We fit out private libraries and reading rooms, and clients keep asking for a full-height bookcase with its own ladder.
We want one standard design that our workshop can build to order.

1. Volume: 40 sets a year.
2. Room: a free wall 3.2 m long under a 2.7 m ceiling. Nothing fixed to the bookcase may stand more than 450 mm from the wall. The ladder in use must stay within 1.1 m of the wall.
3. Delivery: through a door 760 mm wide and 2000 mm high, then stood up in the room.
4. Books: at least 15 m of rows. As delivered, every row takes books 230 mm tall and 250 mm deep. Most rows can be re-spaced by hand.
5. Shelf load: 35 kg of books a metre, with no more than 3 mm of sag after years of use. A shelf packed to 1.9 kN a square metre must still hold.
6. Climber: up to 113 kg with the books in hand. Someone 1.5 m tall must reach the top row and dust the top of the bookcase.
7. Steps: level, no more than 330 mm apart, at least 300 mm clear width.
8. Handling: the ladder serves the whole run and weighs no more than 9 kg. It can be shifted 350 mm sideways without being taken down.
9. Safety: if the ladder's feet slip on a polished floor, it must still hold the climber. The floor must not be marked. The bookcase must not tip when a climber pulls outward with 200 N.
10. Wall: timber studs 406 mm apart, in unknown positions. We remove the skirting board first.
11. Climate: heated rooms, 30 to 65% relative humidity.
12. Looks: traditional joinery in a warm reddish wood, with a cornice and a plinth. Both ends are on show. The ladder is black.
13. Cost: materials and bought parts no more than €2,500 a set.
14. Maker: a small furniture workshop with sawing, planing, turning, veneering, CNC routing, upholstery and spraying. Timber, board, glass, stone, hardware and light metalwork suppliers are nearby.

The designer's answer:

## What the brief loads

- **Climber:** 113 kg is 1110 N.
- **Normal climbing:** the feet carry the weight and the top only leans.
- **Feet slip:** the whole climber hangs from the top support.
- **Books:** 35 kg/m on an 875 mm shelf is 300 N. For strength, 1.9 kN/m² on the largest shelf, 878 x 306, is 510 N.
- **Humidity:** 30 to 65% is about six points of wood moisture. Cherry moves about 0.25% a point across the grain.

## Splitting the run

| Option | Result |
|---|---|
| One case | 2388 high and 2742 wide: neither way up does it pass a 2000 door |
| Two cases, 1371 wide | Passes, but sag grows with the fourth power of span: about 10 mm |
| **Three cases, 914 wide** | Passes on edge at 984 x 407; sag 1.9 mm |

Each case has a floor, one fixed shelf and five loose ones, so seven rows. Between the stiles that is 21 x 0.812 = 17.1 m. Six rows would give 14.6 m, which is too little.

The sides are 2370 long, so they come out of a 2440 sheet. With the cap the height is 2388. Tilted up, a case needs √(2388² + 407²) = 2422 mm of ceiling.

## Shelves that stay straight

A loose shelf is solid cherry, 875 x 298 x 22. With E = 10.3 GPa, 5WL³/384EI gives 0.96 mm, and I double it for creep: 1.9 mm. At 18 thick it would be 3.5 mm. Under 510 N the bending stress is 2.3 MPa.

Swelling is 298 x 0.0025 x 6 = 4.5 mm. The shelf has 8 mm of room, 2 in front and 6 behind.

Pins sit in 5 mm holes at 32 mm pitch. Inner front pins are 49 mm behind the shelf's edge, so in the middle case about 7 kg on the front edge would tip an empty shelf. A second pair of rear pins, in the next holes above, holds every loose shelf down. They leave 5 mm of play, so the front edge can drop 5 x 49/225 = 1.1 mm. The fixed shelf, 716 to 738 above the floor, ties the tall sides together.

## Ends on show, plywood where it is hidden

Solid cherry throughout would cost more. Inner sides, tops, floors, fixed shelves and backs are cherry-veneered plywood.

The two outer ends are cherry frames with raised panels, and each frame is itself the case side, with no lining. A panel is 216 wide and moves 3.2 mm. It floats with 5 mm of room at every edge, centred by rubber strips.

## Holding the ladder's head

| Option | Result |
|---|---|
| Wheels on a track | Needs a brake under the climber, and bought running gear eats into €2,500 |
| One bar, held only at the ends of the run | 1110 N x 2680/4 = 744 Nm, or 177 MPa in a 35 mm bar: fourfold, 708 MPa, bends even steel |
| **One bar per case, ladder hooked over it** | 1110 N x 855/4 = 237 Nm, or 56 MPa |

Clear maple breaks at about 92 to 109 MPa, so a 35 mm maple bar would hold a climber, but not a fourfold proof load. With its brackets glued, a bar cannot be replaced alone. I take solid S355 round, which yields at 345 MPa and weighs 6.6 kg a bar.

The climber actually hangs through two hooks 377 apart, half on each if centred. The worst ladder position gives 555 x 333 x 667/855 = 144 Nm, or 34 MPa, and 4 x 34 = 136 MPa fourfold.

The bar's centre is 1977 above the floor, level with the top shelf, so it hides little of the books. It lies dry in sockets 16 deep, and one small screw stops it turning.

With a hook against a bracket and the whole weight on that hook, the bracket takes 1110 x 838/855 = 1088 N. Its whole foot is let 6 mm into the stile, glued, and screwed from behind. It must be tested at 4 x 1088 = 4352 N before release.

## Ladder geometry

The ladder leans 13 degrees, with its foot 629 in front of the cases, 959 from the wall. The 1.1 m limit would allow about 17 degrees, but the push on the bar would rise by a third. At 13 degrees a climber on the top tread pushes the bar with 1110 x 333/1977 = 187 N.

Tread tops are at 297, 586, 875, 1164 and 1453. A 1.5 m person has shoulders at about 1.2 m. From the fourth tread these are still below the 2388 crown; from the fifth they clear it. Four steps to the same height would be 363 apart.

The ladder is 396 wide, with 358 clear between the sides. That leaves 839 − 395 = 444 mm of slide. The brackets are the stops.

Sides are 89 x 19 maple. At 27 thick the ladder would weigh about 10.2 kg. Treads are 80 x 19, housed 9 deep, glued, with three screws an end. A climber at mid-tread gives about 21 MPa. The ladder's sideways stiffness would rest on these joints alone, so a 6 mm steel rod under each tread clamps the sides between two sleeve nuts.

The hooks are 18 x 12 steel flat. At the upper screw the arm is 26.5 cos 13° + 55 sin 13° = 38 mm. So 555 N makes 21 Nm, about 70 MPa at the countersunk hole. Fourfold, 4 x 70 = 280 MPa stays under the yield of 355, where flat 8 thick would see 4 x 153 = 612. The whole weight on one hook makes 140 MPa, and yield is 2.5 times that. The hook's return reaches 45 mm past the bar's centre, so it stays behind the bar if the feet are nudged in.

## Finding studs nobody has located

Pulling 200 N at the crown makes 200 x 2.388 = 478 Nm. The set weighs roughly 210 kg, which resists with about 210 x 9.81 x 0.165 = 340 Nm. It must be anchored.

Each case has a cleat with seven slots in two staggered rows. They cover 7 x 118 = 826 mm, more than 2 x 406, so two studs are always met.

## Materials and processes

| Pieces | Material | Process | What it asks of the shape |
|---|---|---|---|
| Inner sides, tops, floors, fixed shelves, backs | Veneered plywood | CNC routed | Stock thickness, dados 6 deep |
| Stiles, rails, wall cleats, foot braces | Cherry | Planed, sawn, routed | Grain lengthwise; lap corners of 6 mm radius |
| Panels, loose shelves | Cherry boards, glued up | Sized and routed | Room to swell |
| Cove, cap, bead | Cherry | Moulded, mitred at outer corners | One section each, flat back |
| Base boards, brackets | Cherry | Routed | Curves larger than the cutter |
| Ladder sides, treads | Maple, black | Sawn, routed | Housings and foot share one angle |
| Bars | S355 round, black | Sawn, drilled | Stock diameter |
| Hooks | S355 flat, black | Bent hot, drilled | Inside radius 20.5, 1.7 x thickness: too tight to bend cold |

Bought: screws, cabinet connectors, shelf pins, dowels, plugs, panel spacers, M6 threaded rod with sleeve nuts, felt hook liners and rubber foot pads.

## Order of assembly

1. Build the end frames round their panels and dowel on their base returns.
2. Join floor, fixed shelf and top to the sides; add back rail, cleat and base front.
3. Trap each bar between its brackets, fix them in the face frame, then glue the frame on.
4. Fit the back, then the mouldings.
5. Build the ladder and clamp its sides with the tie rods.
6. On site, join the cases with seven connectors a seam, screw them to the studs, lay the loose shelves from the top down, push in the pins that hold them down, and hang the ladder.

## Check against the brief

| Need | Verdict |
|---|---|
| 1 Volume | The method suits it: stock sections and routed parts; the cove may need its own cutter. The hours for 40 sets aren't shown, and must be worked out with the workshop |
| 2 Room | Met: 2882 wide, 2388 high, 407 deep over the brackets; ladder 959 from the wall |
| 3 Delivery | Met: 984 x 407 through the door, 2422 to stand up |
| 4 Books | Met: 17.1 m; every row at least 254 high, the tightest way in 249 between bar and top rail; shelves 298 deep; five of six shelves a case move |
| 5 Sag | Met by calculation: loose shelves 1.9 mm, fixed shelf with its front rail about 2.6 mm, plywood at 7 GPa; the floor, stiffened by base front and back rail, less. Packed full, a loose shelf sees 2.3 MPa and a pin at most 142 N |
| 6 Climber | Missed: on the top tread, from which the top is dusted, there is only the crown to hold. Strength calculated, fourfold for bars and evenly loaded hooks, 2.5-fold for one hook alone, to be tested; top row in reach; dusting the crown's rear corners, stooped under the ceiling, to be tested |
| 7 Steps | Met: 297 at most, 358 clear |
| 8 Handling | Met: 444 mm of slide; hangs in every case. Weight: about 8.2 kg (sides 4.7, treads 2.0, hooks 0.8, screws 0.2, tie rods and nuts 0.5), but maple varies and paint adds, so a finished ladder must be weighed against the 9 kg |
| 9 Safety | Slip: calculated, with the same margins, to be tested, the brackets at 4352 N. Floor: rubber pads, to be tested for black marks. Tipping: met by calculation, 200 x 2388/2314 = 206 N on a case's two wall screws, even without its weight |
| 10 Wall | Met in every stud position |
| 11 Climate | Met for shelves and panels; wide top rails and base fronts depend on how they are glued; the brackets' glued feet, which move 1.2 mm along the stile, to be tested |
| 12 Looks | Met: cherry, crown, bracket feet, panelled ends, black ladder |
| 13 Cost | Not costed; plywood interiors and plain hooks serve it, but materials and bought parts must be priced against €2,500 before release |
| 14 Maker | Met: joinery and routing in house, simple bent hooks |

Weak spots I accept:

- The bar stands 20 mm above the top shelf, so those books are lifted over it.
- The wide top rails and the base fronts must be glued across their grain over the upper 75 mm only, which depends on the joiner; the shop drawings must mark where the glue ends.
- The wall screws are driven behind the top rail, in a tight space.

## Where a climber could still fall

This change isn't in the model that follows, and it holds up the release.

- On the top tread the ladder's head is only about 540 mm above the feet, so the crown is the handhold, and under a 2.7 m ceiling a 1.5 m climber must stoop there (1453 + 1500 = 2953). Each case needs a grab rail above the crown, fixed to its top; the fixings, and room to dust past it, have to be worked out.

design.py (build123d, millimetres) builds the pieces and their assembly, and ends with product, the parts list, where each made piece names the folder of its shop programs. Its other words: bodies: what moves as one, the first standing still; joins: how the copies of a body hold; joints: a tree, each at 0 in the pose drawn; lifts_off: kept on by its weight, or free to be pulled out; stops: copies that meet at the end of a range; order: each copy with the way it comes from, and how far; show: about six seconds of the product at work; stands: false if it is held, hung or bolted down; mounted: what a wall, door or bench holds; carries: the load of its use; yearly: how many are made in a year; spec: the ratings, loads, sizes and flows of such a product. Part 1 of 2:

FILE: design.py
"""Three-bay library bookcase in cherry, with a black hook-on ladder."""
from math import cos, radians, sin, tan

from build123d import *

# A board's extent is given as spans (from, to); most boards lie flat, with their jointed face up.
# Edges drawn square are eased by hand sanding

# Cases
HEIGHT = 2388
CASE_W = 914
CASE_D = 330
CASE_X = (-CASE_W, 0, CASE_W)
T = 18  # boards and plywood
FIT = 0.2  # play of a glued joint
EASE = 1  # play of a board that only fills a space
DADO = 6  # depth of dados and rebates
INSIDE_W = CASE_W - 2 * T
FLOOR_Z = 130
TOP_Z = HEIGHT - T
CASE_Z = (FLOOR_Z, TOP_Z)
SIDE_Y = (T - DADO, CASE_D)
DECK_L = INSIDE_W + 2 * DADO
OUTER_FLOOR_L = DECK_L - DADO  # its outer end stops short of the dowels
DECK_Y = (T, CASE_D)
BACK_T = 6
BACK_REBATE = 9
BACK_Y = (CASE_D - BACK_T, CASE_D)
BACK_Z = (FLOOR_Z, TOP_Z - T)
BACK_W = INSIDE_W + 2 * BACK_REBATE - EASE

# Shelves
SHELF_T = 22
SHELF_L = INSIDE_W - 3
SHELF_Y = (T + 2, BACK_Y[0] - 6)  # room behind for the board to swell
SHELF_R = 2
FIXED_Z = (716, 716 + SHELF_T)
FIXED_Y = (T, BACK_Y[0])
FLOOR_DADO = (FLOOR_Z - T, FLOOR_Z + FIT)
FIXED_DADO = (FIXED_Z[0], FIXED_Z[1] + FIT)
TOP_DADO = (TOP_Z - T, TOP_Z)
PIN_D, PIN_DEPTH, PIN_PITCH = 5, 12, 32  # System 32 shelf-pin holes
PIN_L, PIN_GRIP, SPOON_W = 22, 0.1, 6  # a ribbed shank, drawn plain over its ribs
COLLAR_D, COLLAR_T = 8, 0.8  # trapped by the shelf's end
PIN_FIRST = 254
PIN_Z = [PIN_FIRST + PIN_PITCH * i for i in (*range(12), *range(19, 61))]
SHELF_PIN_Z = [PIN_FIRST + PIN_PITCH * i for i in (5, 23, 33, 43, 53)]
PIN_FRONT_Y = 69
PIN_END_Y = 40  # front row in an end frame
PIN_REAR_Y = 294

# Face frames
STILE_W = 51
OPENING = CASE_W - 2 * STILE_W
RAIL_Z = {"bottom": (FLOOR_Z, 156), "shelf": FIXED_Z, "top": (2244, TOP_Z)}
SIDE_REBATE = T + FIT  # behind stiles and base fronts
LAP_L, LAP_R = 22, 6  # half laps behind the stiles
LAP_PLAY = {"bottom": FIT / 2, "shelf": FIT / 2, "top": 1.5}  # the wide top rail swells downward

# End frames
END_OPENING = (64, 266)
FRONT_STILE_Y, REAR_STILE_Y = (SIDE_Y[0], END_OPENING[0]), (END_OPENING[1], CASE_D)
END_MID_Y = sum(END_OPENING) / 2
END_W = END_OPENING[1] - END_OPENING[0]
END_RAIL_Z = {"bottom": (FLOOR_Z, 201), "middle": (695, 759), "top": (2215, TOP_Z)}
GROOVE = (T / 3, 2 * T / 3)
GROOVE_DEPTH = 12
END_RAIL_L = END_W + 2 * (GROOVE_DEPTH - FIT)
CHEEK = GROOVE[0] + FIT / 2  # stub tenons
PANEL_Z = {"short": (END_RAIL_Z["bottom"][1], END_RAIL_Z["middle"][0]),
           "tall": (END_RAIL_Z["middle"][1], END_RAIL_Z["top"][0])}
PANEL_T = GROOVE[1]
PANEL_ROOM = 5  # all round, for the panel and the rails to swell
SPACER_H, SPACER_L, SPACER_IN = 6, 25, 100  # rubber strips that centre a panel
SPACER_Z = [z for low, high in PANEL_Z.values() for z in (low + SPACER_IN, high - SPACER_IN)]
SPACER_OUT = GROOVE_DEPTH - SPACER_H / 2
END_SPACER_Z = [z for low, high in PANEL_Z.values() for z in (low - SPACER_OUT, high + SPACER_OUT)]
PANEL_PLAY = 0.5  # in thickness, so that a panel floats
TONGUE_T = T / 3 - PANEL_PLAY
BEVEL_W, BEVEL_RISE = 28, 4

# Rails inside the back
BACK_RAIL_T = 22
LOW_RAIL_H = 57
CLEAT_H, CLEAT_R = 76, 6  # housed in the sides
CLEAT_DADO = (BACK_Z[1] - CLEAT_H - FIT, TOP_Z), (BACK_Y[0] - BACK_RAIL_T - FIT, CASE_D)
BACK_RAIL_Y = BACK_Y[0] - BACK_RAIL_T / 2
BACK_SCREW_X = (-380, 0, 380)
BACK_SCREW_Z = (FLOOR_Z + LOW_RAIL_H / 2, sum(FIXED_Z) / 2, BACK_Z[1] - CLEAT_H / 2)
SLOT_L, SLOT_W, SLOT_ROW = 118, 6, 13  # two staggered rows reach two studs a case, wherever they lie
WALL_SLOTS = [(SLOT_L * i, -SLOT_ROW if i % 2 else SLOT_ROW) for i in range(-3, 4)]
TOP_SCREW_X = (-SLOT_L, SLOT_L)  # between the upper slots
STUD_PITCH = 406  # wall studs at 16 inches
STUD_X = [STUD_PITCH * (i + 0.5) for i in range(-3, 3)]

# Base
BASE_T = T + DADO
FOOT_W = 55
ARCH_H = 74
ARCH_RUN = 105
BRACE_L, BRACE_SLOPE = 200, 25
BEAD_T, BEAD_R = 8, 4
DOWEL_D, DOWEL_L, DOWEL_DEPTH = 8, 40, 21  # end frame to base
DOWEL_Y = (-70, 70)

# Crown
COVE_H, COVE_FOOT, COVE_OUT, COVE_LIP, COVE_R = 88, 6, 50, 6, 110
CAP_OUT, CAP_R = 70, 12
CAP_IN = 30

# Bars and brackets
BAR_D = 35  # solid steel round
BAR_OUT, BAR_Z = 50, 1977
SOCKET_D, SOCKET_DEPTH = 35.5, 16  # the bar lies dry in them, and one screw keeps it from turning
BRACKET_T, BRACKET_EDGE, NOSE_R, OGEE_R = 24, 3, 27, 28
BRACKET_ARCS = [(NOSE_R, -160), (OGEE_R, 40), (OGEE_R, -60)]  # radius and turn
BRACKET_X = (CASE_W - STILE_W) / 2
BRACKET_SCREW_Z = (-25, 15)  # from the bar's centre
BAR_SPAN = 2 * BRACKET_X - BRACKET_T
BAR_L = BAR_SPAN + 2 * SOCKET_DEPTH - EASE
BAR_SCREW_X = (BAR_SPAN + SOCKET_DEPTH) / 2
BAR_SCREW_AT = (BAR_OUT, NOSE_R, BRACKET_T - SOCKET_DEPTH / 2)  # on top of the right bracket

# Ladder
LADDER_X = -8
LADDER_W = 396
LEAN = 13
STRING_W, STRING_T, STRING_R = 89, 19, 3
HEAD_AT = 2004  # centre of the round head, along the side
TREAD_W, TREAD_T, TREAD_R = 80, 19, 6
TREAD_DADO = 9  # the housings brace the ladder sideways
TREAD_L = LADDER_W - 2 * (STRING_T - TREAD_DADO)
TREAD_FIRST, TREAD_RISE, TREADS = 297, 289, 5
TREAD_Z = [TREAD_FIRST - TREAD_T / 2 + TREAD_RISE * i for i in range(TREADS)]
TREAD_SCREW_Y = (-25, 0, 25)
TIE_Z = [z - 20 for z in TREAD_Z]  # steel rods under the treads clamp the sides
TIE_L = LADDER_W - 24  # leaves 2 in each nut for tightening
PLUG_D, PLUG_L = 12, 3  # sanded flush and painted over
PAD_W, PAD_L, PAD_T = 16, 85, 3  # non-slip rubber under each foot
LINER_W, LINER_T = 16, 2  # felt between hook and bar
HOOK_W, HOOK_T, HOOK_LEG = 18, 12, 100  # flat bar that carries the climber if the feet slip
HOOK_R = BAR_D / 2 + LINER_T + EASE  # drops freely over a painted bar
HOOK_TIP = 45  # stays behind the bar when the feet are pushed in
HOOK_SCREW_X = (-90, -55)  # from the bend's centre
SIN, COS = sin(radians(LEAN)), cos(radians(LEAN))
HOOK_OFF = STRING_W / 2 + HOOK_T + HOOK_R
BAR_OFF = HOOK_OFF - EASE  # the hook's lined leg leans on the bar
HOOK_AT = (BAR_Z + BAR_OFF * SIN) / COS
FOOT_Y = -BAR_OUT - HOOK_AT * SIN - BAR_OFF * COS
TREAD_AT = [(z / COS, 0) for z in TREAD_Z]
TREAD_SCREWS = [(x + y * SIN, y * COS) for x, _ in TREAD_AT for y in TREAD_SCREW_Y]

# Fasteners
SCREWS = {"Top": (4, 45), "Bracket": (5, 50), "Bar": (3, 20), "Tread": (5, 50), "Hook": (4, 40), "Back": (3, 20)}
SCREW_GRIP = {"Top": T, "Bracket": T - DADO, "Bar": NOSE_R - BAR_D / 2, "Tread": STRING_T - TREAD_DADO - PLUG_L,
              "Hook": HOOK_T, "Back": BACK_T}
PILOT = {use: (0.7 * d, length - SCREW_GRIP[use] + 2) for use, (d, length) in SCREWS.items()}  # diameter, depth
SCREW_D = {use: d for use, (d, length) in SCREWS.items()}
SCREW_PLAY = 0.5
BAR_HOLE = (SCREW_D["Bar"] + SCREW_PLAY, PILOT["Bar"][1])  # the screw stands free in it, and bites in the bracket only
WALL_SCREW_D, WALL_SCREW_L, WALL_SCREW_HEAD = 5, 80, (13, 3)  # its washer head bridges a slot
CONNECTOR_Z = (200, 670, 1210, 1750, 2290)  # behind the stiles
CONNECTOR_TOP_Y = 250  # clear of the wall cleat
CONNECTOR_AT = [*[(z, PIN_END_Y) for z in CONNECTOR_Z], (CONNECTOR_Z[0], PIN_REAR_Y), (CONNECTOR_Z[-1], CONNECTOR_TOP_Y)]
CONNECTOR_HOLE, CONNECTOR_M, CONNECTOR_HEAD = 8.5, 6, (14, 2)  # M6 cabinet connector
CONNECTOR_SINK = (15, CONNECTOR_HEAD[1])  # the heads lie flush, so that a shelf passes them
SLEEVE_D, SLEEVE_L, SLEEVE_DEPTH, CONNECTOR_L = 8, 28, 20, 20


def about(size):
    return -size / 2, size / 2


def board(x, y, z=(0, T), mode=Mode.ADD):
    with Locations((x[0], y[0], z[0])):
        Box(x[1] - x[0], y[1] - y[0], z[1] - z[0], align=Align.MIN, mode=mode)


def housing(x, y, depth=DADO, face=T):
    board(x, y, (face - depth, face), Mode.SUBTRACT)


def blind_holes(points, normal, d, depth):
    with Locations(*[Plane(point, z_dir=normal) for point in points]):
        Hole(d / 2, depth)


def screw_holes(points, d, normal=(0, 0, 1), through=T):
    with Locations(*[Plane(point, z_dir=normal) for point in points]):
        CounterSinkHole((d + SCREW_PLAY) / 2, d, through, 90)


def pin_holes(y):
    blind_holes([(z, y, T) for z in PIN_Z], (0, 0, 1), PIN_D, PIN_DEPTH)


def cleat_housing():
    """Open at the top and the rear; its one corner is as round as the cleat's edge."""
    (low, high), (front, rear) = CLEAT_DADO
    with BuildSketch(Plane.XY.offset(T)) as outline:
        with Locations((high, rear)):
            RectangleRounded(2 * (high - low), 2 * (rear - front), CLEAT_R)
    return outline.sketch


def wall_slots():
    with BuildSketch() as slots:
        with Locations(*WALL_SLOTS):
            SlotCenterToCenter(SLOT_L, SLOT_W)
    return slots.sketch


def other_hand(part):
    return mirror(part, Plane.XZ)


def side_outline(height):
    """A side that stands on the floor, on two feet."""
    with BuildSketch() as outline:
        with BuildLine():
            Polyline((0, END_OPENING[0]), (0, SIDE_Y[0]), (height, SIDE_Y[0]),
                     (height, CASE_D), (0, CASE_D), (0, END_OPENING[1]))
            ThreePointArc((0, END_OPENING[1]), (ARCH_H, END_MID_Y), (0, END_OPENING[0]))
        make_face()
    return outline.sketch


def make_side_right():
    with BuildPart() as side:
        extrude(side_outline(TOP_Z), T, dir=(0, 0, 1))
        for dado in (FLOOR_DADO, FIXED_DADO, TOP_DADO):
            housing(dado, SIDE_Y)
        housing((0, TOP_Z), BACK_Y, BACK_REBATE)
        extrude(cleat_housing(), -DADO, mode=Mode.SUBTRACT)
        pin_holes(PIN_FRONT_Y)
        pin_holes(PIN_REAR_Y)
        with Locations(*[(z, y, T) for z, y in CONNECTOR_AT]):
            CounterBoreHole(CONNECTOR_HOLE / 2, CONNECTOR_SINK[0] / 2, CONNECTOR_SINK[1])
    return side.part


def make_side_left():
    return other_hand(make_side_right())


def end_stile(y, groove, pin_y, rebated=False):
    with BuildPart() as stile:
        board(CASE_Z, y)
        board(CASE_Z, groove, GROOVE, Mode.SUBTRACT)
        housing(FIXED_DADO, y)
        housing(TOP_DADO, y)
        if rebated:
            housing(CASE_Z, BACK_Y, BACK_REBATE)
            extrude(cleat_housing(), -DADO, mode=Mode.SUBTRACT)
        pin_holes(pin_y)
    return stile.part


def make_front_end_stile_right():
    edge = END_OPENING[0]
    return end_stile(FRONT_STILE_Y, (edge - GROOVE_DEPTH, edge), PIN_END_Y)


def make_front_end_stile_left():
    return other_hand(make_front_end_stile_right())


def make_rear_end_stile_right():
    edge = END_OPENING[1]
    return end_stile(REAR_STILE_Y, (edge, edge + GROOVE_DEPTH), PIN_REAR_Y, rebated=True)


def make_rear_end_stile_left():
    return other_hand(make_rear_end_stile_right())


def end_rail(kind, dado=None):
    """Stub tenons at both ends, and a groove in each edge that meets a panel."""
    low, high = END_RAIL_Z[kind]
    with BuildPart() as rail:
        board((low, high), about(END_W))
        board((low, high), about(END_RAIL_L), (CHEEK, T - CHEEK))
        if kind != "bottom":
            board((low, low + GROOVE_DEPTH), about(END_RAIL_L), GROOVE, Mode.SUBTRACT)
        if kind != "top":
            board((high - GROOVE_DEPTH, high), about(END_RAIL_L), GROOVE, Mode.SUBTRACT)
        if dado:
            housing(dado, about(END_W))
        else:
            blind_holes([(low, y, T / 2) for y in DOWEL_Y], (-1, 0, 0), DOWEL_D, DOWEL_DEPTH)
    return rail.part


def make_bottom_end_rail():
    return end_rail("bottom")


def make_middle_end_rail():
    return end_rail("middle", FIXED_DADO)


def make_top_end_rail():
    return end_rail("top", TOP_DADO)


def raised_panel(kind):
    """A tongue all round, a bevel, and a step up to the field."""
    # Two boards glued edge to edge, drawn as one
    length = PANEL_Z[kind][1] - PANEL_Z[kind][0]
    tongue = GROOVE_DEPTH - PANEL_ROOM
    with BuildPart() as panel:
        board(about(length + 2 * tongue), about(END_W + 2 * tongue), (0, TONGUE_T))
        with BuildSketch(Plane.XY.offset(TONGUE_T)):
            Rectangle(length - 2 * PANEL_ROOM, END_W - 2 * PANEL_ROOM)
        with BuildSketch(Plane.XY.offset(TONGUE_T + BEVEL_RISE)):
            Rectangle(length - 2 * BEVEL_W, END_W - 2 * BEVEL_W)
        loft(ruled=True)
        board(about(length - 2 * BEVEL_W), about(END_W - 2 * BEVEL_W), (0, PANEL_T))
    return panel.part


def make_short_panel():
    return raised_panel("short")


def make_tall_panel():
    return raised_panel("tall")


def lap_span(kind, play=0):
    """A lap's height; it runs out at the stile's ends, so has no round corner there."""
    low, high = RAIL_Z[kind]
    return low - (LAP_L if kind == "bottom" else play), high + (LAP_L if kind == "top" else play)


def make_stile_left():
    with BuildPart() as stile:
        board(CASE_Z, (0, STILE_W))
        housing(CASE_Z, (0, SIDE_REBATE))
        with BuildSketch(Plane.XY.offset(T)):
            for kind in RAIL_Z:
                low, high = lap_span(kind, LAP_PLAY[kind])
                with Locations(((low + high) / 2, STILE_W)):
                    RectangleRounded(high - low, 2 * (LAP_L + FIT), LAP_R)
        extrude(amount=-T / 2, mode=Mode.SUBTRACT)
        extrude(bracket_housing(), DADO, mode=Mode.SUBTRACT)
        screw_holes([(BAR_Z + z, STILE_W / 2, T) for z in BRACKET_SCREW_Z], SCREW_D["Bracket"])
    return stile.part


def make_stile_right():
    return other_hand(make_stile_left())


def face_rail(kind):
    low, high = lap_span(kind)
    with BuildPart() as rail:
        with BuildSketch():
            with Locations((0, (low + high) / 2)):
                RectangleRounded(OPENING + 2 * LAP_L, high - low, LAP_R)
        extrude(amount=T / 2)
        board(about(CASE_W), RAIL_Z[kind], mode=Mode.INTERSECT)
        board(about(OPENING), RAIL_Z[kind])
    return rail.part


def make_bottom_rail():
    return face_rail("bottom")


def make_shelf_rail():
    return face_rail("shelf")


def make_top_rail():
    return face_rail("top")


def deck(length, screws=()):
    """The top or the floor of a case."""
    with BuildPart() as panel:
        board(about(length), DECK_Y)
        for x in screws:
            screw_holes([(x, BACK_RAIL_Y, T)], SCREW_D["Top"])
    return panel.part


def make_top():
    return deck(DECK_L, TOP_SCREW_X)


def make_middle_floor():
    return deck(DECK_L)


def make_outer_floor():
    return deck(OUTER_FLOOR_L)


def make_fixed_shelf():
    with BuildPart() as shelf:
        board(about(DECK_L), FIXED_Y, (0, SHELF_T))
        blind_holes([(x, FIXED_Y[1], SHELF_T / 2) for x in BACK_SCREW_X], (0, 1, 0), *PILOT["Back"])
    return shelf.part


def make_shelf():
    # Three boards glued edge to edge, drawn as one
    with BuildPart() as shelf:
        board(about(SHELF_L), SHELF_Y, (0, SHELF_T))
        fillet(shelf.edges().filter_by(Axis.X).group_by(Axis.Y)[0], SHELF_R)
    return shelf.part


def make_back():
    with BuildPart() as back:
        board((BACK_Z[0], BACK_Z[1] - EASE), about(BACK_W), (0, BACK_T))
        screw_holes([(z, x, BACK_T) for z in BACK_SCREW_Z for x in BACK_SCREW_X], SCREW_D["Back"])
        extrude(Pos(BACK_SCREW_Z[-1], 0) * Rot(0, 0, -90) * wall_slots(), BACK_T, mode=Mode.SUBTRACT)
    return back.part


def back_rail(length, height):
    with BuildPart() as rail:
        board(about(length), about(BACK_RAIL_T), about(height))
        blind_holes([(x, BACK_RAIL_T / 2, 0) for x in BACK_SCREW_X], (0, 1, 0), *PILOT["Back"])
    return rail.part


def make_low_back_rail():
    return back_rail(INSIDE_W - EASE, LOW_RAIL_H)


def make_wall_cleat():
    with BuildPart() as cleat:
        add(back_rail(DECK_L, CLEAT_H))
        fillet(cleat.edges().filter_by(Axis.X).group_by(Axis.Z)[0].sort_by(Axis.Y)[0], CLEAT_R)
        blind_holes([(x, 0, CLEAT_H / 2) for x in TOP_SCREW_X], (0, 0, 1), *PILOT["Top"])
        extrude(Plane.XZ * wall_slots(), BACK_RAIL_T / 2, both=True, mode=Mode.SUBTRACT)
    return cleat.part


def make_base_front():
    foot = CASE_W / 2 - FOOT_W
    with BuildPart() as base:
        board(about(CASE_W), (0, FLOOR_Z), (0, BASE_T))
        with BuildSketch():
            with BuildLine():
                Line((-foot, 0), (foot, 0))
                Line((ARCH_RUN - foot, ARCH_H), (foot - ARCH_RUN, ARCH_H))
                for way in (-1, 1):
                    TangentArc((way * (foot - ARCH_RUN), ARCH_H), (way * foot, 0), tangent=(way, 0))
            make_face()
        extrude(amount=BASE_T, dir=(0, 0, 1), mode=Mode.SUBTRACT)
        housing(about(CASE_W), (FLOOR_DADO[0], FLOOR_Z), face=BASE_T)
        for end in ((-CASE_W / 2, SIDE_REBATE - CASE_W / 2), (CASE_W / 2 - SIDE_REBATE, CASE_W / 2)):
            housing(end, (0, FLOOR_Z), BASE_T - SIDE_Y[0], BASE_T)
    return base.part


# Rebates of a base return, for the deck, the base front and the brace
RETURN_REBATES = [(FLOOR_DADO, SIDE_Y), ((0, FLOOR_Z), (SIDE_Y[0], BASE_T)), ((0, FLOOR_Z), (CASE_D - T, CASE_D))]


def make_base_return_right():
    with BuildPart() as base:
        extrude(side_outline(FLOOR_Z), BASE_T, dir=(0, 0, 1))
        for x, y in RETURN_REBATES:
            housing(x, y, face=BASE_T)
        blind_holes([(FLOOR_Z, END_MID_Y + y, T / 2) for y in DOWEL_Y], (1, 0, 0), DOWEL_D, DOWEL_DEPTH)
    return base.part

def make_base_return_left():
    return other_hand(make_base_return_right())


def make_foot_brace():
    height = FLOOR_DADO[0]
    with BuildPart() as brace:
        with BuildSketch():
            Polygon((0, 0), (BRACE_L - height * tan(radians(BRACE_SLOPE)), 0), (BRACE_L, height), (0, height), align=None)
        extrude(amount=T / 2, both=True)
    return brace.part


def bead_section():
    with BuildSketch() as section:
        Rectangle(T, BEAD_T, align=(Align.CENTER, Align.MIN))
        fillet(section.vertices().group_by(Axis.Y)[-1], BEAD_R)
    return section.sketch


def cove_section():
    with BuildSketch() as section:
        with BuildLine():
            Polyline((0, COVE_FOOT), (0, 0), (COVE_H, 0), (COVE_H, COVE_OUT), (COVE_H - COVE_LIP, COVE_OUT))
            RadiusArc((COVE_H - COVE_LIP, COVE_OUT), (0, COVE_FOOT), COVE_R)
        make_face()
    return section.sketch

def cap_section():
    with BuildSketch() as section:
        with Locations((0, -CAP_IN)):
            Rectangle(T, CAP_IN + CAP_OUT, align=Align.MIN)
        fillet(section.vertices().group_by(Axis.Y)[-1].sort_by(Axis.X)[0], CAP_R)
    return section.sketch


def moulding(section, length, mitre=0):
    """Runs along x, rises along y and stands out along z; mitre is the end (-1 or 1) at a corner."""
    with BuildPart() as strip:
        with BuildSketch(Plane.YZ):
            add(section)
        extrude(amount=length, both=True)
        for end in (-1, 1):
            cut = Plane((end * length / 2, 0, 0), z_dir=(-end, 0, 1 if end == mitre else 0))
            split(bisect_by=cut, keep=Keep.TOP)
    return strip.part


def make_outer_bead():
    return moulding(bead_section(), CASE_W, 1)


def make_middle_bead():
    return moulding(bead_section(), CASE_W)


def make_bead_return():
    return moulding(bead_section(), CASE_D, -1)


def make_cove_left():
    return moulding(cove_section(), CASE_W, -1)


def make_cove_middle():
    return moulding(cove_section(), CASE_W)


def make_cove_right():
    return moulding(cove_section(), CASE_W, 1)


def make_cove_return_left():
    return moulding(cove_section(), CASE_D, 1)


def make_cove_return_right():
    return moulding(cove_section(), CASE_D, -1)


def make_cap_left():
    return moulding(cap_section(), CASE_W, -1)


def make_cap_middle():
    return moulding(cap_section(), CASE_W)


def make_cap_right():
    return moulding(cap_section(), CASE_W, 1)


def make_cap_return_left():
    return moulding(cap_section(), CASE_D, 1)


def make_cap_return_right():
    return moulding(cap_section(), CASE_D, -1)


def bracket_outline():
    """A round nose about the bar, and an ogee under it; x runs out from the stile."""
    with BuildSketch() as outline:
        with BuildLine():
            curve = Line((-DADO, NOSE_R), (BAR_OUT, NOSE_R))
            for radius, angle in BRACKET_ARCS:
                curve = JernArc(curve @ 1, curve % 1, radius, angle)
            Polyline(curve @ 1, (-DADO, (curve @ 1).Y), (-DADO, NOSE_R))
        make_face()
    return outline.sketch


def bracket_housing():
    # A bracket's whole foot is let into its stile, glued, and screwed from behind
    heel = bracket_outline().bounding_box().min.Y
    with BuildSketch() as outline:
        with Locations((BAR_Z + (heel + NOSE_R) / 2, STILE_W / 2)):
            RectangleRounded(NOSE_R - heel + FIT, BRACKET_T + FIT, BRACKET_EDGE)
    return outline.sketch


def bar_bracket():
    with BuildPart() as bracket:
        extrude(bracket_outline(), BRACKET_T, dir=(0, 0, 1))
        rims = [edge for face in bracket.faces().filter_by(Axis.Z) for edge in face.edges()]
        fillet([edge for edge in rims if edge.center().X > 1], BRACKET_EDGE)
        blind_holes([(BAR_OUT, 0, BRACKET_T)], (0, 0, 1), SOCKET_D, SOCKET_DEPTH)
        blind_holes([(-DADO, z, BRACKET_T / 2) for z in BRACKET_SCREW_Z], (-1, 0, 0), *PILOT["Bracket"])
    return bracket.part


def make_bracket_left():
    return other_hand(bar_bracket())


def make_bracket_right():
    with BuildPart() as bracket:
        add(bar_bracket())
        with Locations(Plane(BAR_SCREW_AT, z_dir=(0, 1, 0))):
            CounterSinkHole(PILOT["Bar"][0] / 2, SCREW_D["Bar"], NOSE_R, 90)
    return bracket.part


def make_bar():
    with BuildPart() as bar:
        Cylinder(BAR_D / 2, BAR_L, rotation=(0, 90, 0))
        blind_holes([(BAR_SCREW_X, 0, BAR_D / 2)], (0, 0, 1), *BAR_HOLE)
    return bar.part


def string_outline():
    """A ladder side: its foot is cut to lie flat on its pad, and its head is round."""
    half = STRING_W / 2
    foot, heel = PAD_T / COS, half * SIN / COS
    with BuildSketch() as outline:
        with BuildLine():
            Polyline((HEAD_AT, half), (foot + heel, half), (foot - heel, -half), (HEAD_AT, -half))
            ThreePointArc((HEAD_AT, -half), (HEAD_AT + half, 0), (HEAD_AT, half))
        make_face()
    return outline.sketch


def tread_housing():
    with BuildSketch() as outline:
        RectangleRounded(TREAD_T + FIT, TREAD_W + FIT, TREAD_R, rotation=-LEAN)
    return outline.sketch


def make_ladder_side_right():
    with BuildPart() as side:
        extrude(string_outline(), STRING_T, dir=(0, 0, 1))
        rims = [edge for face in side.faces().filter_by(Axis.Z) for edge in face.edges()]
        fillet([edge for edge in rims if edge.center().X > STRING_W], STRING_R)
        with BuildSketch(Plane.XY.offset(STRING_T)):
            with Locations(*TREAD_AT):
                add(tread_housing())
        extrude(amount=-TREAD_DADO, mode=Mode.SUBTRACT)
        blind_holes([(x, y, 0) for x, y in TREAD_SCREWS], (0, 0, -1), PLUG_D, PLUG_L)
        screw_holes([(x, y, PLUG_L) for x, y in TREAD_SCREWS], SCREW_D["Tread"], (0, 0, -1))
        with Locations(*[Plane((z / COS, 0, 0), z_dir=(0, 0, -1)) for z in TIE_Z]):
            CounterBoreHole(CONNECTOR_HOLE / 2, CONNECTOR_SINK[0] / 2, CONNECTOR_SINK[1])
        blind_holes([(HOOK_AT + x, STRING_W / 2, STRING_T / 2) for x in HOOK_SCREW_X], (0, 1, 0), *PILOT["Hook"])
    return side.part


def make_ladder_side_left():
    return other_hand(make_ladder_side_right())


def make_tread():
    with BuildPart() as tread:
        Box(TREAD_L, TREAD_W, TREAD_T)
        fillet(tread.edges().filter_by(Axis.X), TREAD_R)
        for end in (-1, 1):
            blind_holes([(end * TREAD_L / 2, y, 0) for y in TREAD_SCREW_Y], (end, 0, 0), *PILOT["Tread"])
    return tread.part


def crook(radius, thickness, width, leg):
    """A flat strip, bent through a half turn to hang over the bar."""
    mid = radius + thickness / 2
    with BuildPart() as strip:
        with BuildLine() as path:
            Line((-leg, -mid), (0, -mid))
            ThreePointArc((0, -mid), (mid, 0), (0, mid))
            Line((0, mid), (-HOOK_TIP, mid))
        with BuildSketch(Plane.YZ.offset(-leg)):
            with Locations((-mid, 0)):
                Rectangle(thickness, width)
        sweep(path=path.line)
    return strip.part


def make_hook():
    with BuildPart() as hook:
        add(crook(HOOK_R, HOOK_T, HOOK_W, HOOK_LEG))
        screw_holes([(x, -HOOK_R, 0) for x in HOOK_SCREW_X], SCREW_D["Hook"], (0, 1, 0), HOOK_T)
    return hook.part


def make_hook_liner():
    return crook(HOOK_R - LINER_T, LINER_T, LINER_W, HOOK_TIP)


def make_foot_pad():
    with BuildPart() as pad:
        board(about(PAD_W), about(PAD_L), (0, PAD_T))
    return pad.part


def peg(d, length, lead=0):
    with BuildPart() as pin:
        Cylinder(d / 2, length, align=(Align.CENTER, Align.CENTER, Align.MIN))
        if lead:
            chamfer(pin.edges().filter_by(GeomType.CIRCLE), lead)
    return pin.part


def make_shelf_pin():
    with BuildPart() as pin:
        Cylinder((PIN_D + PIN_GRIP) / 2, PIN_L / 2, align=(Align.CENTER, Align.CENTER, Align.MAX))
        Cylinder(COLLAR_D / 2, COLLAR_T, align=(Align.CENTER, Align.CENTER, Align.MIN))
        board((0, PIN_D / 2), about(SPOON_W), (0, PIN_L / 2))
    return pin.part


def make_dowel():
    return peg(DOWEL_D - FIT / 4, DOWEL_L, 1)


def make_plug():
    return peg(PLUG_D - FIT / 4, PLUG_L)


def make_spacer():
    with BuildPart() as strip:
        Box(TONGUE_T, SPACER_H, SPACER_L)
    return strip.part


def make_screw(use):
    d, length = SCREWS[use]
    with BuildPart() as screw:
        with BuildSketch(Plane.XZ):
            Polygon((0, 0), (0, -length), (0.15, -length), (d / 2, 1.2 * d - length), (d / 2, -d / 2), (d, 0), align=None)
        revolve(axis=Axis.Z)
    return screw.part


def make_wall_screw():
    d, length, (head_d, head_h) = WALL_SCREW_D, WALL_SCREW_L, WALL_SCREW_HEAD
    with BuildPart() as screw:
        with BuildSketch(Plane.XZ):
            Polygon((0, head_h), (0, -length), (0.15, -length), (d / 2, 1.2 * d - length), (d / 2, 0),
                    (head_d / 2, 0), (head_d / 2, head_h / 3), (d / 2, head_h), align=None)
        revolve(axis=Axis.Z)
    return screw.part


def connector(d, length, bore_depth=0):
    """Either half of a cabinet connector: a flat head with a hexagon socket."""
    head_d, head_h = CONNECTOR_HEAD
    with BuildPart() as half:
        Cylinder(head_d / 2, head_h, align=(Align.CENTER, Align.CENTER, Align.MIN))
        Cylinder(d / 2, length, align=(Align.CENTER, Align.CENTER, Align.MAX))
        with BuildSketch(Plane.XY.offset(head_h)):
            RegularPolygon(2, 6, major_radius=False)
        extrude(amount=-3, mode=Mode.SUBTRACT)
        if bore_depth:
            blind_holes([(0, 0, -length)], (0, 0, -1), CONNECTOR_M, bore_depth)
    return half.part


def make_connector_screw():
    return connector(CONNECTOR_M, CONNECTOR_L)


def make_connector_sleeve():
    return connector(SLEEVE_D, SLEEVE_L, SLEEVE_DEPTH)


def make_tie_rod():
    return peg(CONNECTOR_M, TIE_L)


def make_tie_nut():
    return make_connector_sleeve()


if __name__ == "__main__":
    # How a board stands, by the way that its jointed face looks
    TO_LEFT = Rot(0, -90, 0)
    TO_RIGHT = Rot(0, 0, 180) * TO_LEFT
    TO_REAR = Rot(0, 0, -90) * TO_LEFT
    TO_FRONT = Rot(90, 0, 0)
    TURN, FLIP = Rot(0, 0, 180), Rot(0, 180, 0)
    END_X = CASE_X[-1] + CASE_W / 2
    JUNCTIONS = about(CASE_W)
    left_end, right_end = Pos(-END_X, 0, 0) * TO_RIGHT, Pos(END_X, 0, 0) * TO_LEFT
    ends = [Pos(0, END_MID_Y, 0) * end for end in (left_end, right_end)]
    fronts = [Pos(x, 0, 0) * TO_FRONT for x in CASE_X]
    returns = [Pos(way * END_X, CASE_D / 2, 0) * Rot(0, 0, way * 90) * TO_FRONT for way in (-1, 1)]
    bead_z, cove_z, cap_z = (Pos(0, 0, z) for z in (FLOOR_Z - T / 2, TOP_Z - COVE_H, TOP_Z))
    groove_x = about(2 * END_X - T)
    spacers = [Pos(x, END_MID_Y + y, z) for x in groove_x for y in about(END_W + 2 * SPACER_OUT) for z in SPACER_Z]
    spacers += [Pos(x, END_MID_Y, z) * TO_FRONT for x in groove_x for z in END_SPACER_Z]
    wall_screws = [Pos(stud, BACK_Y[0] - BACK_RAIL_T, BACK_SCREW_Z[-1] + z) * TO_FRONT
                   for stud in STUD_X for x in CASE_X for dx, z in WALL_SLOTS if abs(x + dx - stud) < SLOT_L / 2]
    connector_x = T - CONNECTOR_SINK[1]
    lean = Pos(LADDER_X, FOOT_Y, 0) * Rot(-LEAN, 0, 0)
    strings = [(-1, lean * Pos(-LADDER_W / 2, 0, 0) * TO_RIGHT), (1, lean * Pos(LADDER_W / 2, 0, 0) * TO_LEFT)]
    hooks = [lean * Pos(x, HOOK_OFF, HOOK_AT) * TO_LEFT for x in about(LADDER_W - STRING_T)]
    plugs = [place * Pos(x, way * y, PLUG_L) * FLIP for way, place in strings for x, y in TREAD_SCREWS]
    pins = [Pos(x + way * INSIDE_W / 2, y, z) * turn
            for x in CASE_X for way, turn in ((-1, TO_RIGHT), (1, TO_LEFT)) for z in SHELF_PIN_Z
            for y in (PIN_END_Y if x * way > 0 else PIN_FRONT_Y, PIN_REAR_Y)]
    # A second rear pin, turned over in the next hole above, holds each shelf's end down
    pins += [Pos(x + way * INSIDE_W / 2, PIN_REAR_Y, z + PIN_PITCH) * turn * TURN
             for x in CASE_X for way, turn in ((-1, TO_RIGHT), (1, TO_LEFT)) for z in SHELF_PIN_Z]

    side_left, side_right = make_side_left(), make_side_right()
    stile_left, stile_right = make_stile_left(), make_stile_right()
    bottom_rail, shelf_rail, top_rail = make_bottom_rail(), make_shelf_rail(), make_top_rail()
    bottom_end_rail, middle_end_rail, top_end_rail = make_bottom_end_rail(), make_middle_end_rail(), make_top_end_rail()
    short_panel, tall_panel = make_short_panel(), make_tall_panel()
    top, outer_floor, spacer = make_top(), make_outer_floor(), make_spacer()
    fixed_shelf, shelf, back = make_fixed_shelf(), make_shelf(), make_back()
    low_back_rail, wall_cleat = make_low_back_rail(), make_wall_cleat()
    base_front, foot_brace = make_base_front(), make_foot_brace()
    outer_bead, bead_return = make_outer_bead(), make_bead_return()
    bracket_left, bracket_right, bar = make_bracket_left(), make_bracket_right(), make_bar()
    tread, hook, plug, dowel, shelf_pin = make_tread(), make_hook(), make_plug(), make_dowel(), make_shelf_pin()
    screw = {use: make_screw(use) for use in SCREWS}
    hook_liner, foot_pad, wall_screw = make_hook_liner(), make_foot_pad(), make_wall_screw()
    tie_rod, tie_nut = make_tie_rod(), make_tie_nut()
    connector_screw, connector_sleeve = make_connector_screw(), make_connector_sleeve()

    assembly = Compound(children=[
        *[Pos(x, 0, 0) * TO_RIGHT * side_left for x in JUNCTIONS],  # Side left
        *[Pos(x, 0, 0) * TO_LEFT * side_right for x in JUNCTIONS],  # Side right
        left_end * make_front_end_stile_left(),  # Front end stile left-1
        left_end * make_rear_end_stile_left(),  # Rear end stile left-1
        right_end * make_front_end_stile_right(),  # Front end stile right-1
        right_end * make_rear_end_stile_right(),  # Rear end stile right-1
        *[end * bottom_end_rail for end in ends],  # Bottom end rail
        *[end * middle_end_rail for end in ends],  # Middle end rail
        *[end * top_end_rail for end in ends],  # Top end rail
        *[end * Pos(sum(PANEL_Z["short"]) / 2, 0, PANEL_T) * FLIP * short_panel for end in ends],  # Short panel
        *[end * Pos(sum(PANEL_Z["tall"]) / 2, 0, PANEL_T) * FLIP * tall_panel for end in ends],  # Tall panel
        *[place * spacer for place in spacers],  # Panel spacer
        *[Pos(x - CASE_W / 2, 0, 0) * TO_REAR * stile_left for x in CASE_X],  # Stile left
        *[Pos(x + CASE_W / 2, 0, 0) * TO_REAR * stile_right for x in CASE_X],  # Stile right
        *[Pos(0, T, 0) * front * bottom_rail for front in fronts],  # Bottom rail
        *[Pos(0, T, 0) * front * shelf_rail for front in fronts],  # Shelf rail
        *[Pos(0, T, 0) * front * top_rail for front in fronts],  # Top rail
        *[Pos(x, 0, TOP_DADO[0]) * top for x in CASE_X],  # Top
        *[Pos(way * (CASE_W - DADO / 2), 0, FLOOR_DADO[0]) * outer_floor for way in (-1, 1)],  # Outer floor
        Pos(0, 0, FLOOR_DADO[0]) * make_middle_floor(),  # Middle floor-1
        *[Pos(x, 0, FIXED_Z[0]) * fixed_shelf for x in CASE_X],  # Fixed shelf
        *[Pos(x, 0, z + PIN_D / 2) * shelf for x in CASE_X for z in SHELF_PIN_Z],  # Shelf
        *[place * shelf_pin for place in pins],  # Shelf pin
        *[Pos(x, BACK_Y[0], 0) * TO_REAR * back for x in CASE_X],  # Back
        *[Pos(x, BACK_RAIL_Y, BACK_SCREW_Z[0]) * low_back_rail for x in CASE_X],  # Low back rail
        *[Pos(x, BACK_RAIL_Y, BACK_SCREW_Z[-1]) * wall_cleat for x in CASE_X],  # Wall cleat
        *[Pos(x, 0, 0) * TURN * TO_FRONT * base_front for x in CASE_X],  # Base front
        left_end * make_base_return_left(),  # Base return left-1
        right_end * make_base_return_right(),  # Base return right-1
        *[Pos(0, CASE_D - T / 2, 0) * turn * Pos(T - END_X, 0, 0) * TO_FRONT * foot_brace for turn in (Rot(), TURN)],  # Foot brace
        *[end * Pos(FLOOR_Z - DOWEL_L / 2, y, T / 2) * Rot(0, 90, 0) * dowel for end in ends for y in DOWEL_Y],  # Dowel
        bead_z * fronts[0] * TURN * outer_bead,  # Outer bead-1
        bead_z * fronts[1] * make_middle_bead(),  # Middle bead-1
        bead_z * fronts[2] * outer_bead,  # Outer bead-2
        bead_z * returns[0] * TURN * bead_return,  # Bead return-1
        bead_z * returns[1] * bead_return,  # Bead return-2
        cove_z * fronts[0] * make_cove_left(),  # Cove left-1
        cove_z * fronts[1] * make_cove_middle(),  # Cove middle-1
        cove_z * fronts[2] * make_cove_right(),  # Cove right-1
        cove_z * returns[0] * make_cove_return_left(),  # Cove return left-1
        cove_z * returns[1] * make_cove_return_right(),  # Cove return right-1
        cap_z * fronts[0] * make_cap_left(),  # Cap left-1
        cap_z * fronts[1] * make_cap_middle(),  # Cap middle-1
        cap_z * fronts[2] * make_cap_right(),  # Cap right-1
        cap_z * returns[0] * make_cap_return_left(),  # Cap return left-1
        cap_z * returns[1] * make_cap_return_right(),  # Cap return right-1
        *[Pos(x - BAR_SPAN / 2 - BRACKET_T, 0, BAR_Z) * Rot(0, 0, -90) * Rot(-90, 0, 0) * bracket_left for x in CASE_X],  # Bracket left
        *[Pos(x + BAR_SPAN / 2 + BRACKET_T, 0, BAR_Z) * Rot(0, 0, -90) * TO_FRONT * bracket_right for x in CASE_X],  # Bracket right
        *[Pos(x, -BAR_OUT, BAR_Z) * bar for x in CASE_X],  # Bar
        strings[0][1] * make_ladder_side_left(),  # Ladder side left-1
        strings[1][1] * make_ladder_side_right(),  # Ladder side right-1
        *[Pos(LADDER_X, FOOT_Y + z * SIN / COS, z) * tread for z in TREAD_Z],  # Tread
        *[place * hook for place in hooks],  # Hook
        *[place * hook_liner for place in hooks],  # Hook liner
        *[Pos(LADDER_X + x, FOOT_Y + PAD_T * SIN / COS, 0) * foot_pad for x in about(LADDER_W - STRING_T)],  # Foot pad
        *[place * plug for place in plugs],  # Plug
        *[place * screw["Tread"] for place in plugs],  # Tread screw
        *[Pos(LADDER_X - TIE_L / 2, FOOT_Y + z * SIN / COS, z) * Rot(0, 90, 0) * tie_rod for z in TIE_Z],  # Tie rod
        *[place * Pos(z / COS, 0, CONNECTOR_HEAD[1]) * FLIP * tie_nut for way, place in strings for z in TIE_Z],  # Tie nut
        *[place * Pos(x, -HOOK_R, 0) * Rot(-90, 0, 0) * screw["Hook"] for place in hooks for x in HOOK_SCREW_X],  # Hook screw
        *[Pos(x + way * BRACKET_X, T, BAR_Z + z) * TO_REAR * screw["Bracket"] for x in CASE_X for way in (-1, 1) for z in BRACKET_SCREW_Z],  # Bracket screw
        *[Pos(x + BAR_SCREW_X, -BAR_OUT, BAR_Z + NOSE_R) * screw["Bar"] for x in CASE_X],  # Bar screw
        *[Pos(x + dx, BACK_RAIL_Y, TOP_Z) * screw["Top"] for x in CASE_X for dx in TOP_SCREW_X],  # Top screw
        *[Pos(x + dx, CASE_D, z) * TO_REAR * screw["Back"] for x in CASE_X for z in BACK_SCREW_Z for dx in BACK_SCREW_X],  # Back screw

        *[place * wall_screw for place in wall_screws],  # Wall screw
        *[Pos(x - connector_x, y, z) * TO_LEFT * connector_sleeve for z, y in CONNECTOR_AT for x in JUNCTIONS],  # Connector sleeve
        *[Pos(x + connector_x, y, z) * TO_RIGHT * connector_screw for z, y in CONNECTOR_AT for x in JUNCTIONS],  # Connector screw
    ])


# The product: what is made and bought, how it is joined, and the order of assembly
LEFT, RIGHT, FRONT, REAR, BELOW, ABOVE = [-1, 0, 0], [1, 0, 0], [0, -1, 0], [0, 1, 0], [0, 0, -1], [0, 0, 1]
HANDS = ("left", "right")
LADDER_LIFT = HOOK_TIP + BAR_D


def copies(name, count, batch=1):
    """The names of the first, second ... batch of so many copies."""
    return [f"{name}-{(batch - 1) * count + i + 1}" for i in range(count)]


def put(names, way=None, travel=60):
    return {"put": names, "from": way, "travel": travel} if way else {"put": names}


def glue(first, second):
    return [[a, b, "glue"] for a in first for b in second]


def made(names, material, finish):
    return {name: {"folder": name.lower().replace(" ", "_"), "material": material, "finish": finish} for name in names}


def handed(*names):
    return [f"{name} {hand}" for name in names for hand in HANDS]


joins, order = [], []

for n, hand in enumerate(HANDS, 1):
    stiles = [f"Front end stile {hand}-1", f"Rear end stile {hand}-1"]
    rails = [f"{kind} end rail-{n}" for kind in ("Bottom", "Middle", "Top")]
    dowels, foot = copies("Dowel", 2, n), [f"Base return {hand}-1"]
    # The wide top rail is glued over its upper 75 mm only, so that it can swell
    joins += glue(stiles, rails) + glue(dowels, foot + rails[:1]) + glue(foot, rails[:1])
    spacers = [copies("Panel spacer", 4, batch) for batch in (2 * n - 1, 2 * n, 4 + n)]
    joins += glue(stiles[:1], spacers[0]) + glue(stiles[1:], spacers[1])
    joins += [[rails[i], strip, "glue"] for i, strip in zip((0, 1, 1, 2), spacers[2])]
    order += [
        {"group": f"{hand} panels", "steps": [
            put(stiles[:1]), put(spacers[0], REAR), put(rails, REAR), put(spacers[2], REAR, 150),
            put([f"Short panel-{n}", f"Tall panel-{n}"], REAR, 250)]},
        {"group": f"{hand} end", "steps": [
            put(stiles[1:]), put(spacers[1], FRONT), put([f"@{hand} panels"], FRONT), put(dowels, BELOW), put(foot, BELOW)]}]

for n, bay in enumerate(("left", "middle", "right"), 1):
    stiles = [f"Stile {hand}-{n}" for hand in HANDS]
    rails = [f"{kind} rail-{n}" for kind in ("Bottom", "Shelf", "Top")]
    brackets = [f"Bracket {hand}-{n}" for hand in HANDS]
    floor, top, low_rail = ("Outer floor-1", "Middle floor-1", "Outer floor-2")[n - 1], f"Top-{n}", f"Low back rail-{n}"
    fixed, base, back_panel, cove, cap = f"Fixed shelf-{n}", f"Base front-{n}", f"Back-{n}", f"Cove {bay}-1", f"Cap {bay}-1"
    bead = ("Outer bead-1", "Middle bead-1", "Outer bead-2")[n - 1]
    sides = [f"Side left-{n - 1}", f"Side right-{n}"]
    cleat, shelves = f"Wall cleat-{n}", copies("Shelf", 5, n)
    shelf_pins = [copies("Shelf pin", 10, batch) for batch in (2 * n - 1, 2 * n)]
    hold_pins = [copies("Shelf pin", 5, 12 + batch) for batch in (2 * n - 1, 2 * n)]  # numbered after the 60 that carry
    # Top rail and base front are likewise glued across their grain over the upper 75 mm only
    joins += glue(stiles, rails) + glue([cleat], [top, back_panel]) + glue([base], [floor, rails[0], bead])
    joins += glue([fixed], rails[1:2]) + glue(rails[2:], [top, cove, cap]) + glue([cap], [cove, top]) + glue([low_rail], [floor])
    trim = []
    for i, hand in enumerate(HANDS):
        if hand == bay:
            front, rear, foot = f"Front end stile {hand}-1", f"Rear end stile {hand}-1", f"Base return {hand}-1"
            brace, top_rail_name = f"Foot brace-{i + 1}", f"Top end rail-{i + 1}"
            bead_end, cove_end, cap_end = f"Bead return-{i + 1}", f"Cove return {hand}-1", f"Cap return {hand}-1"
            joins += glue([foot], [floor, base, brace, bead_end]) + glue([brace], [floor])
            joins += glue([fixed], [front, rear, f"Middle end rail-{i + 1}"]) + glue([top_rail_name], [top, cove_end, cap_end])
            joins += glue([cap_end], [cove_end, top]) + glue([top], [front, rear])
            joins += glue([bead], [bead_end]) + glue([cove], [cove_end]) + glue([cap], [cap_end])
            trim = [put([brace], REAR), put([bead_end, cove_end], (LEFT, RIGHT)[i]), put([cap_end], ABOVE)]
            sides[i] = f"@{hand} end"
        else:
            front = rear = sides[i]
            joins += glue([front], [floor, fixed, top, base])
        joins += glue([stiles[i]], [front, brackets[i]]) + glue([rear], [back_panel, cleat])
        # A shelf pin is pushed in and pulled out by hand, to set its shelf at any row of holes
        for k, pin in enumerate(shelf_pins[i]):
            joins += [[pin, (front, rear)[k % 2], "press"], [shelves[k // 2], pin, "rests"]]
        joins += [[pin, rear, "press"] for pin in hold_pins[i]]
    order += [
        {"group": f"{bay} bar", "steps": [put(brackets[:1]), put([f"Bar-{n}"], RIGHT), put(brackets[1:], RIGHT)]},
        {"group": f"{bay} face frame", "steps": [
            put(stiles), put(rails, REAR), put([f"@{bay} bar"], FRONT),
            put(copies("Bracket screw", 4, n), REAR), put([f"Bar screw-{n}"], ABOVE)]},
        {"group": f"{bay} case", "steps": [
            put(sides[:1]), put([floor, fixed, top], RIGHT), put(sides[1:], RIGHT),
            put([low_rail, cleat], REAR), put(copies("Top screw", 2, n), ABOVE),
            put([base], FRONT), put([f"@{bay} face frame"], FRONT),
            # On site the shelves go in from the front, top one first, each tilted past the stiles and lifted for its pins
            put(shelf_pins[0], RIGHT, 30), put(shelf_pins[1], LEFT, 30), put(shelves, REAR, CASE_D),
            put(hold_pins[0], RIGHT, 30), put(hold_pins[1], LEFT, 30),
            put([back_panel], REAR), put(copies("Back screw", 9, n), REAR),
            put([bead, cove], FRONT), put([cap], ABOVE), *trim]}]

ladder_sides = [f"Ladder side {hand}-1" for hand in HANDS]
treads, per_side = copies("Tread", TREADS), len(TREAD_SCREWS)
joins += glue(ladder_sides, treads)
ladder_steps = [put(ladder_sides[:1]), put(treads, RIGHT), put(ladder_sides[1:], RIGHT),
                put(copies("Tie rod", TREADS), RIGHT, LADDER_W)]
for n, way in enumerate((LEFT, RIGHT), 1):
    joins += glue([ladder_sides[n - 1]], [*copies("Plug", per_side, n), f"Foot pad-{n}"]) + glue([f"Hook-{n}"], [f"Hook liner-{n}"])
    ladder_steps += [put(copies("Tie nut", TREADS, n), way),
                     put(copies("Tread screw", per_side, n), way), put(copies("Plug", per_side, n), way),
                     put([f"Hook-{n}"], [0, COS, -SIN]), put(copies("Hook screw", 2, n), [0, COS, -SIN]),
                     put([f"Hook liner-{n}"], way), put([f"Foot pad-{n}"], BELOW)]
order += [{"group": "ladder", "steps": ladder_steps},
          put(["@left case"]), put(["@middle case"], RIGHT), put(["@right case"], RIGHT)]
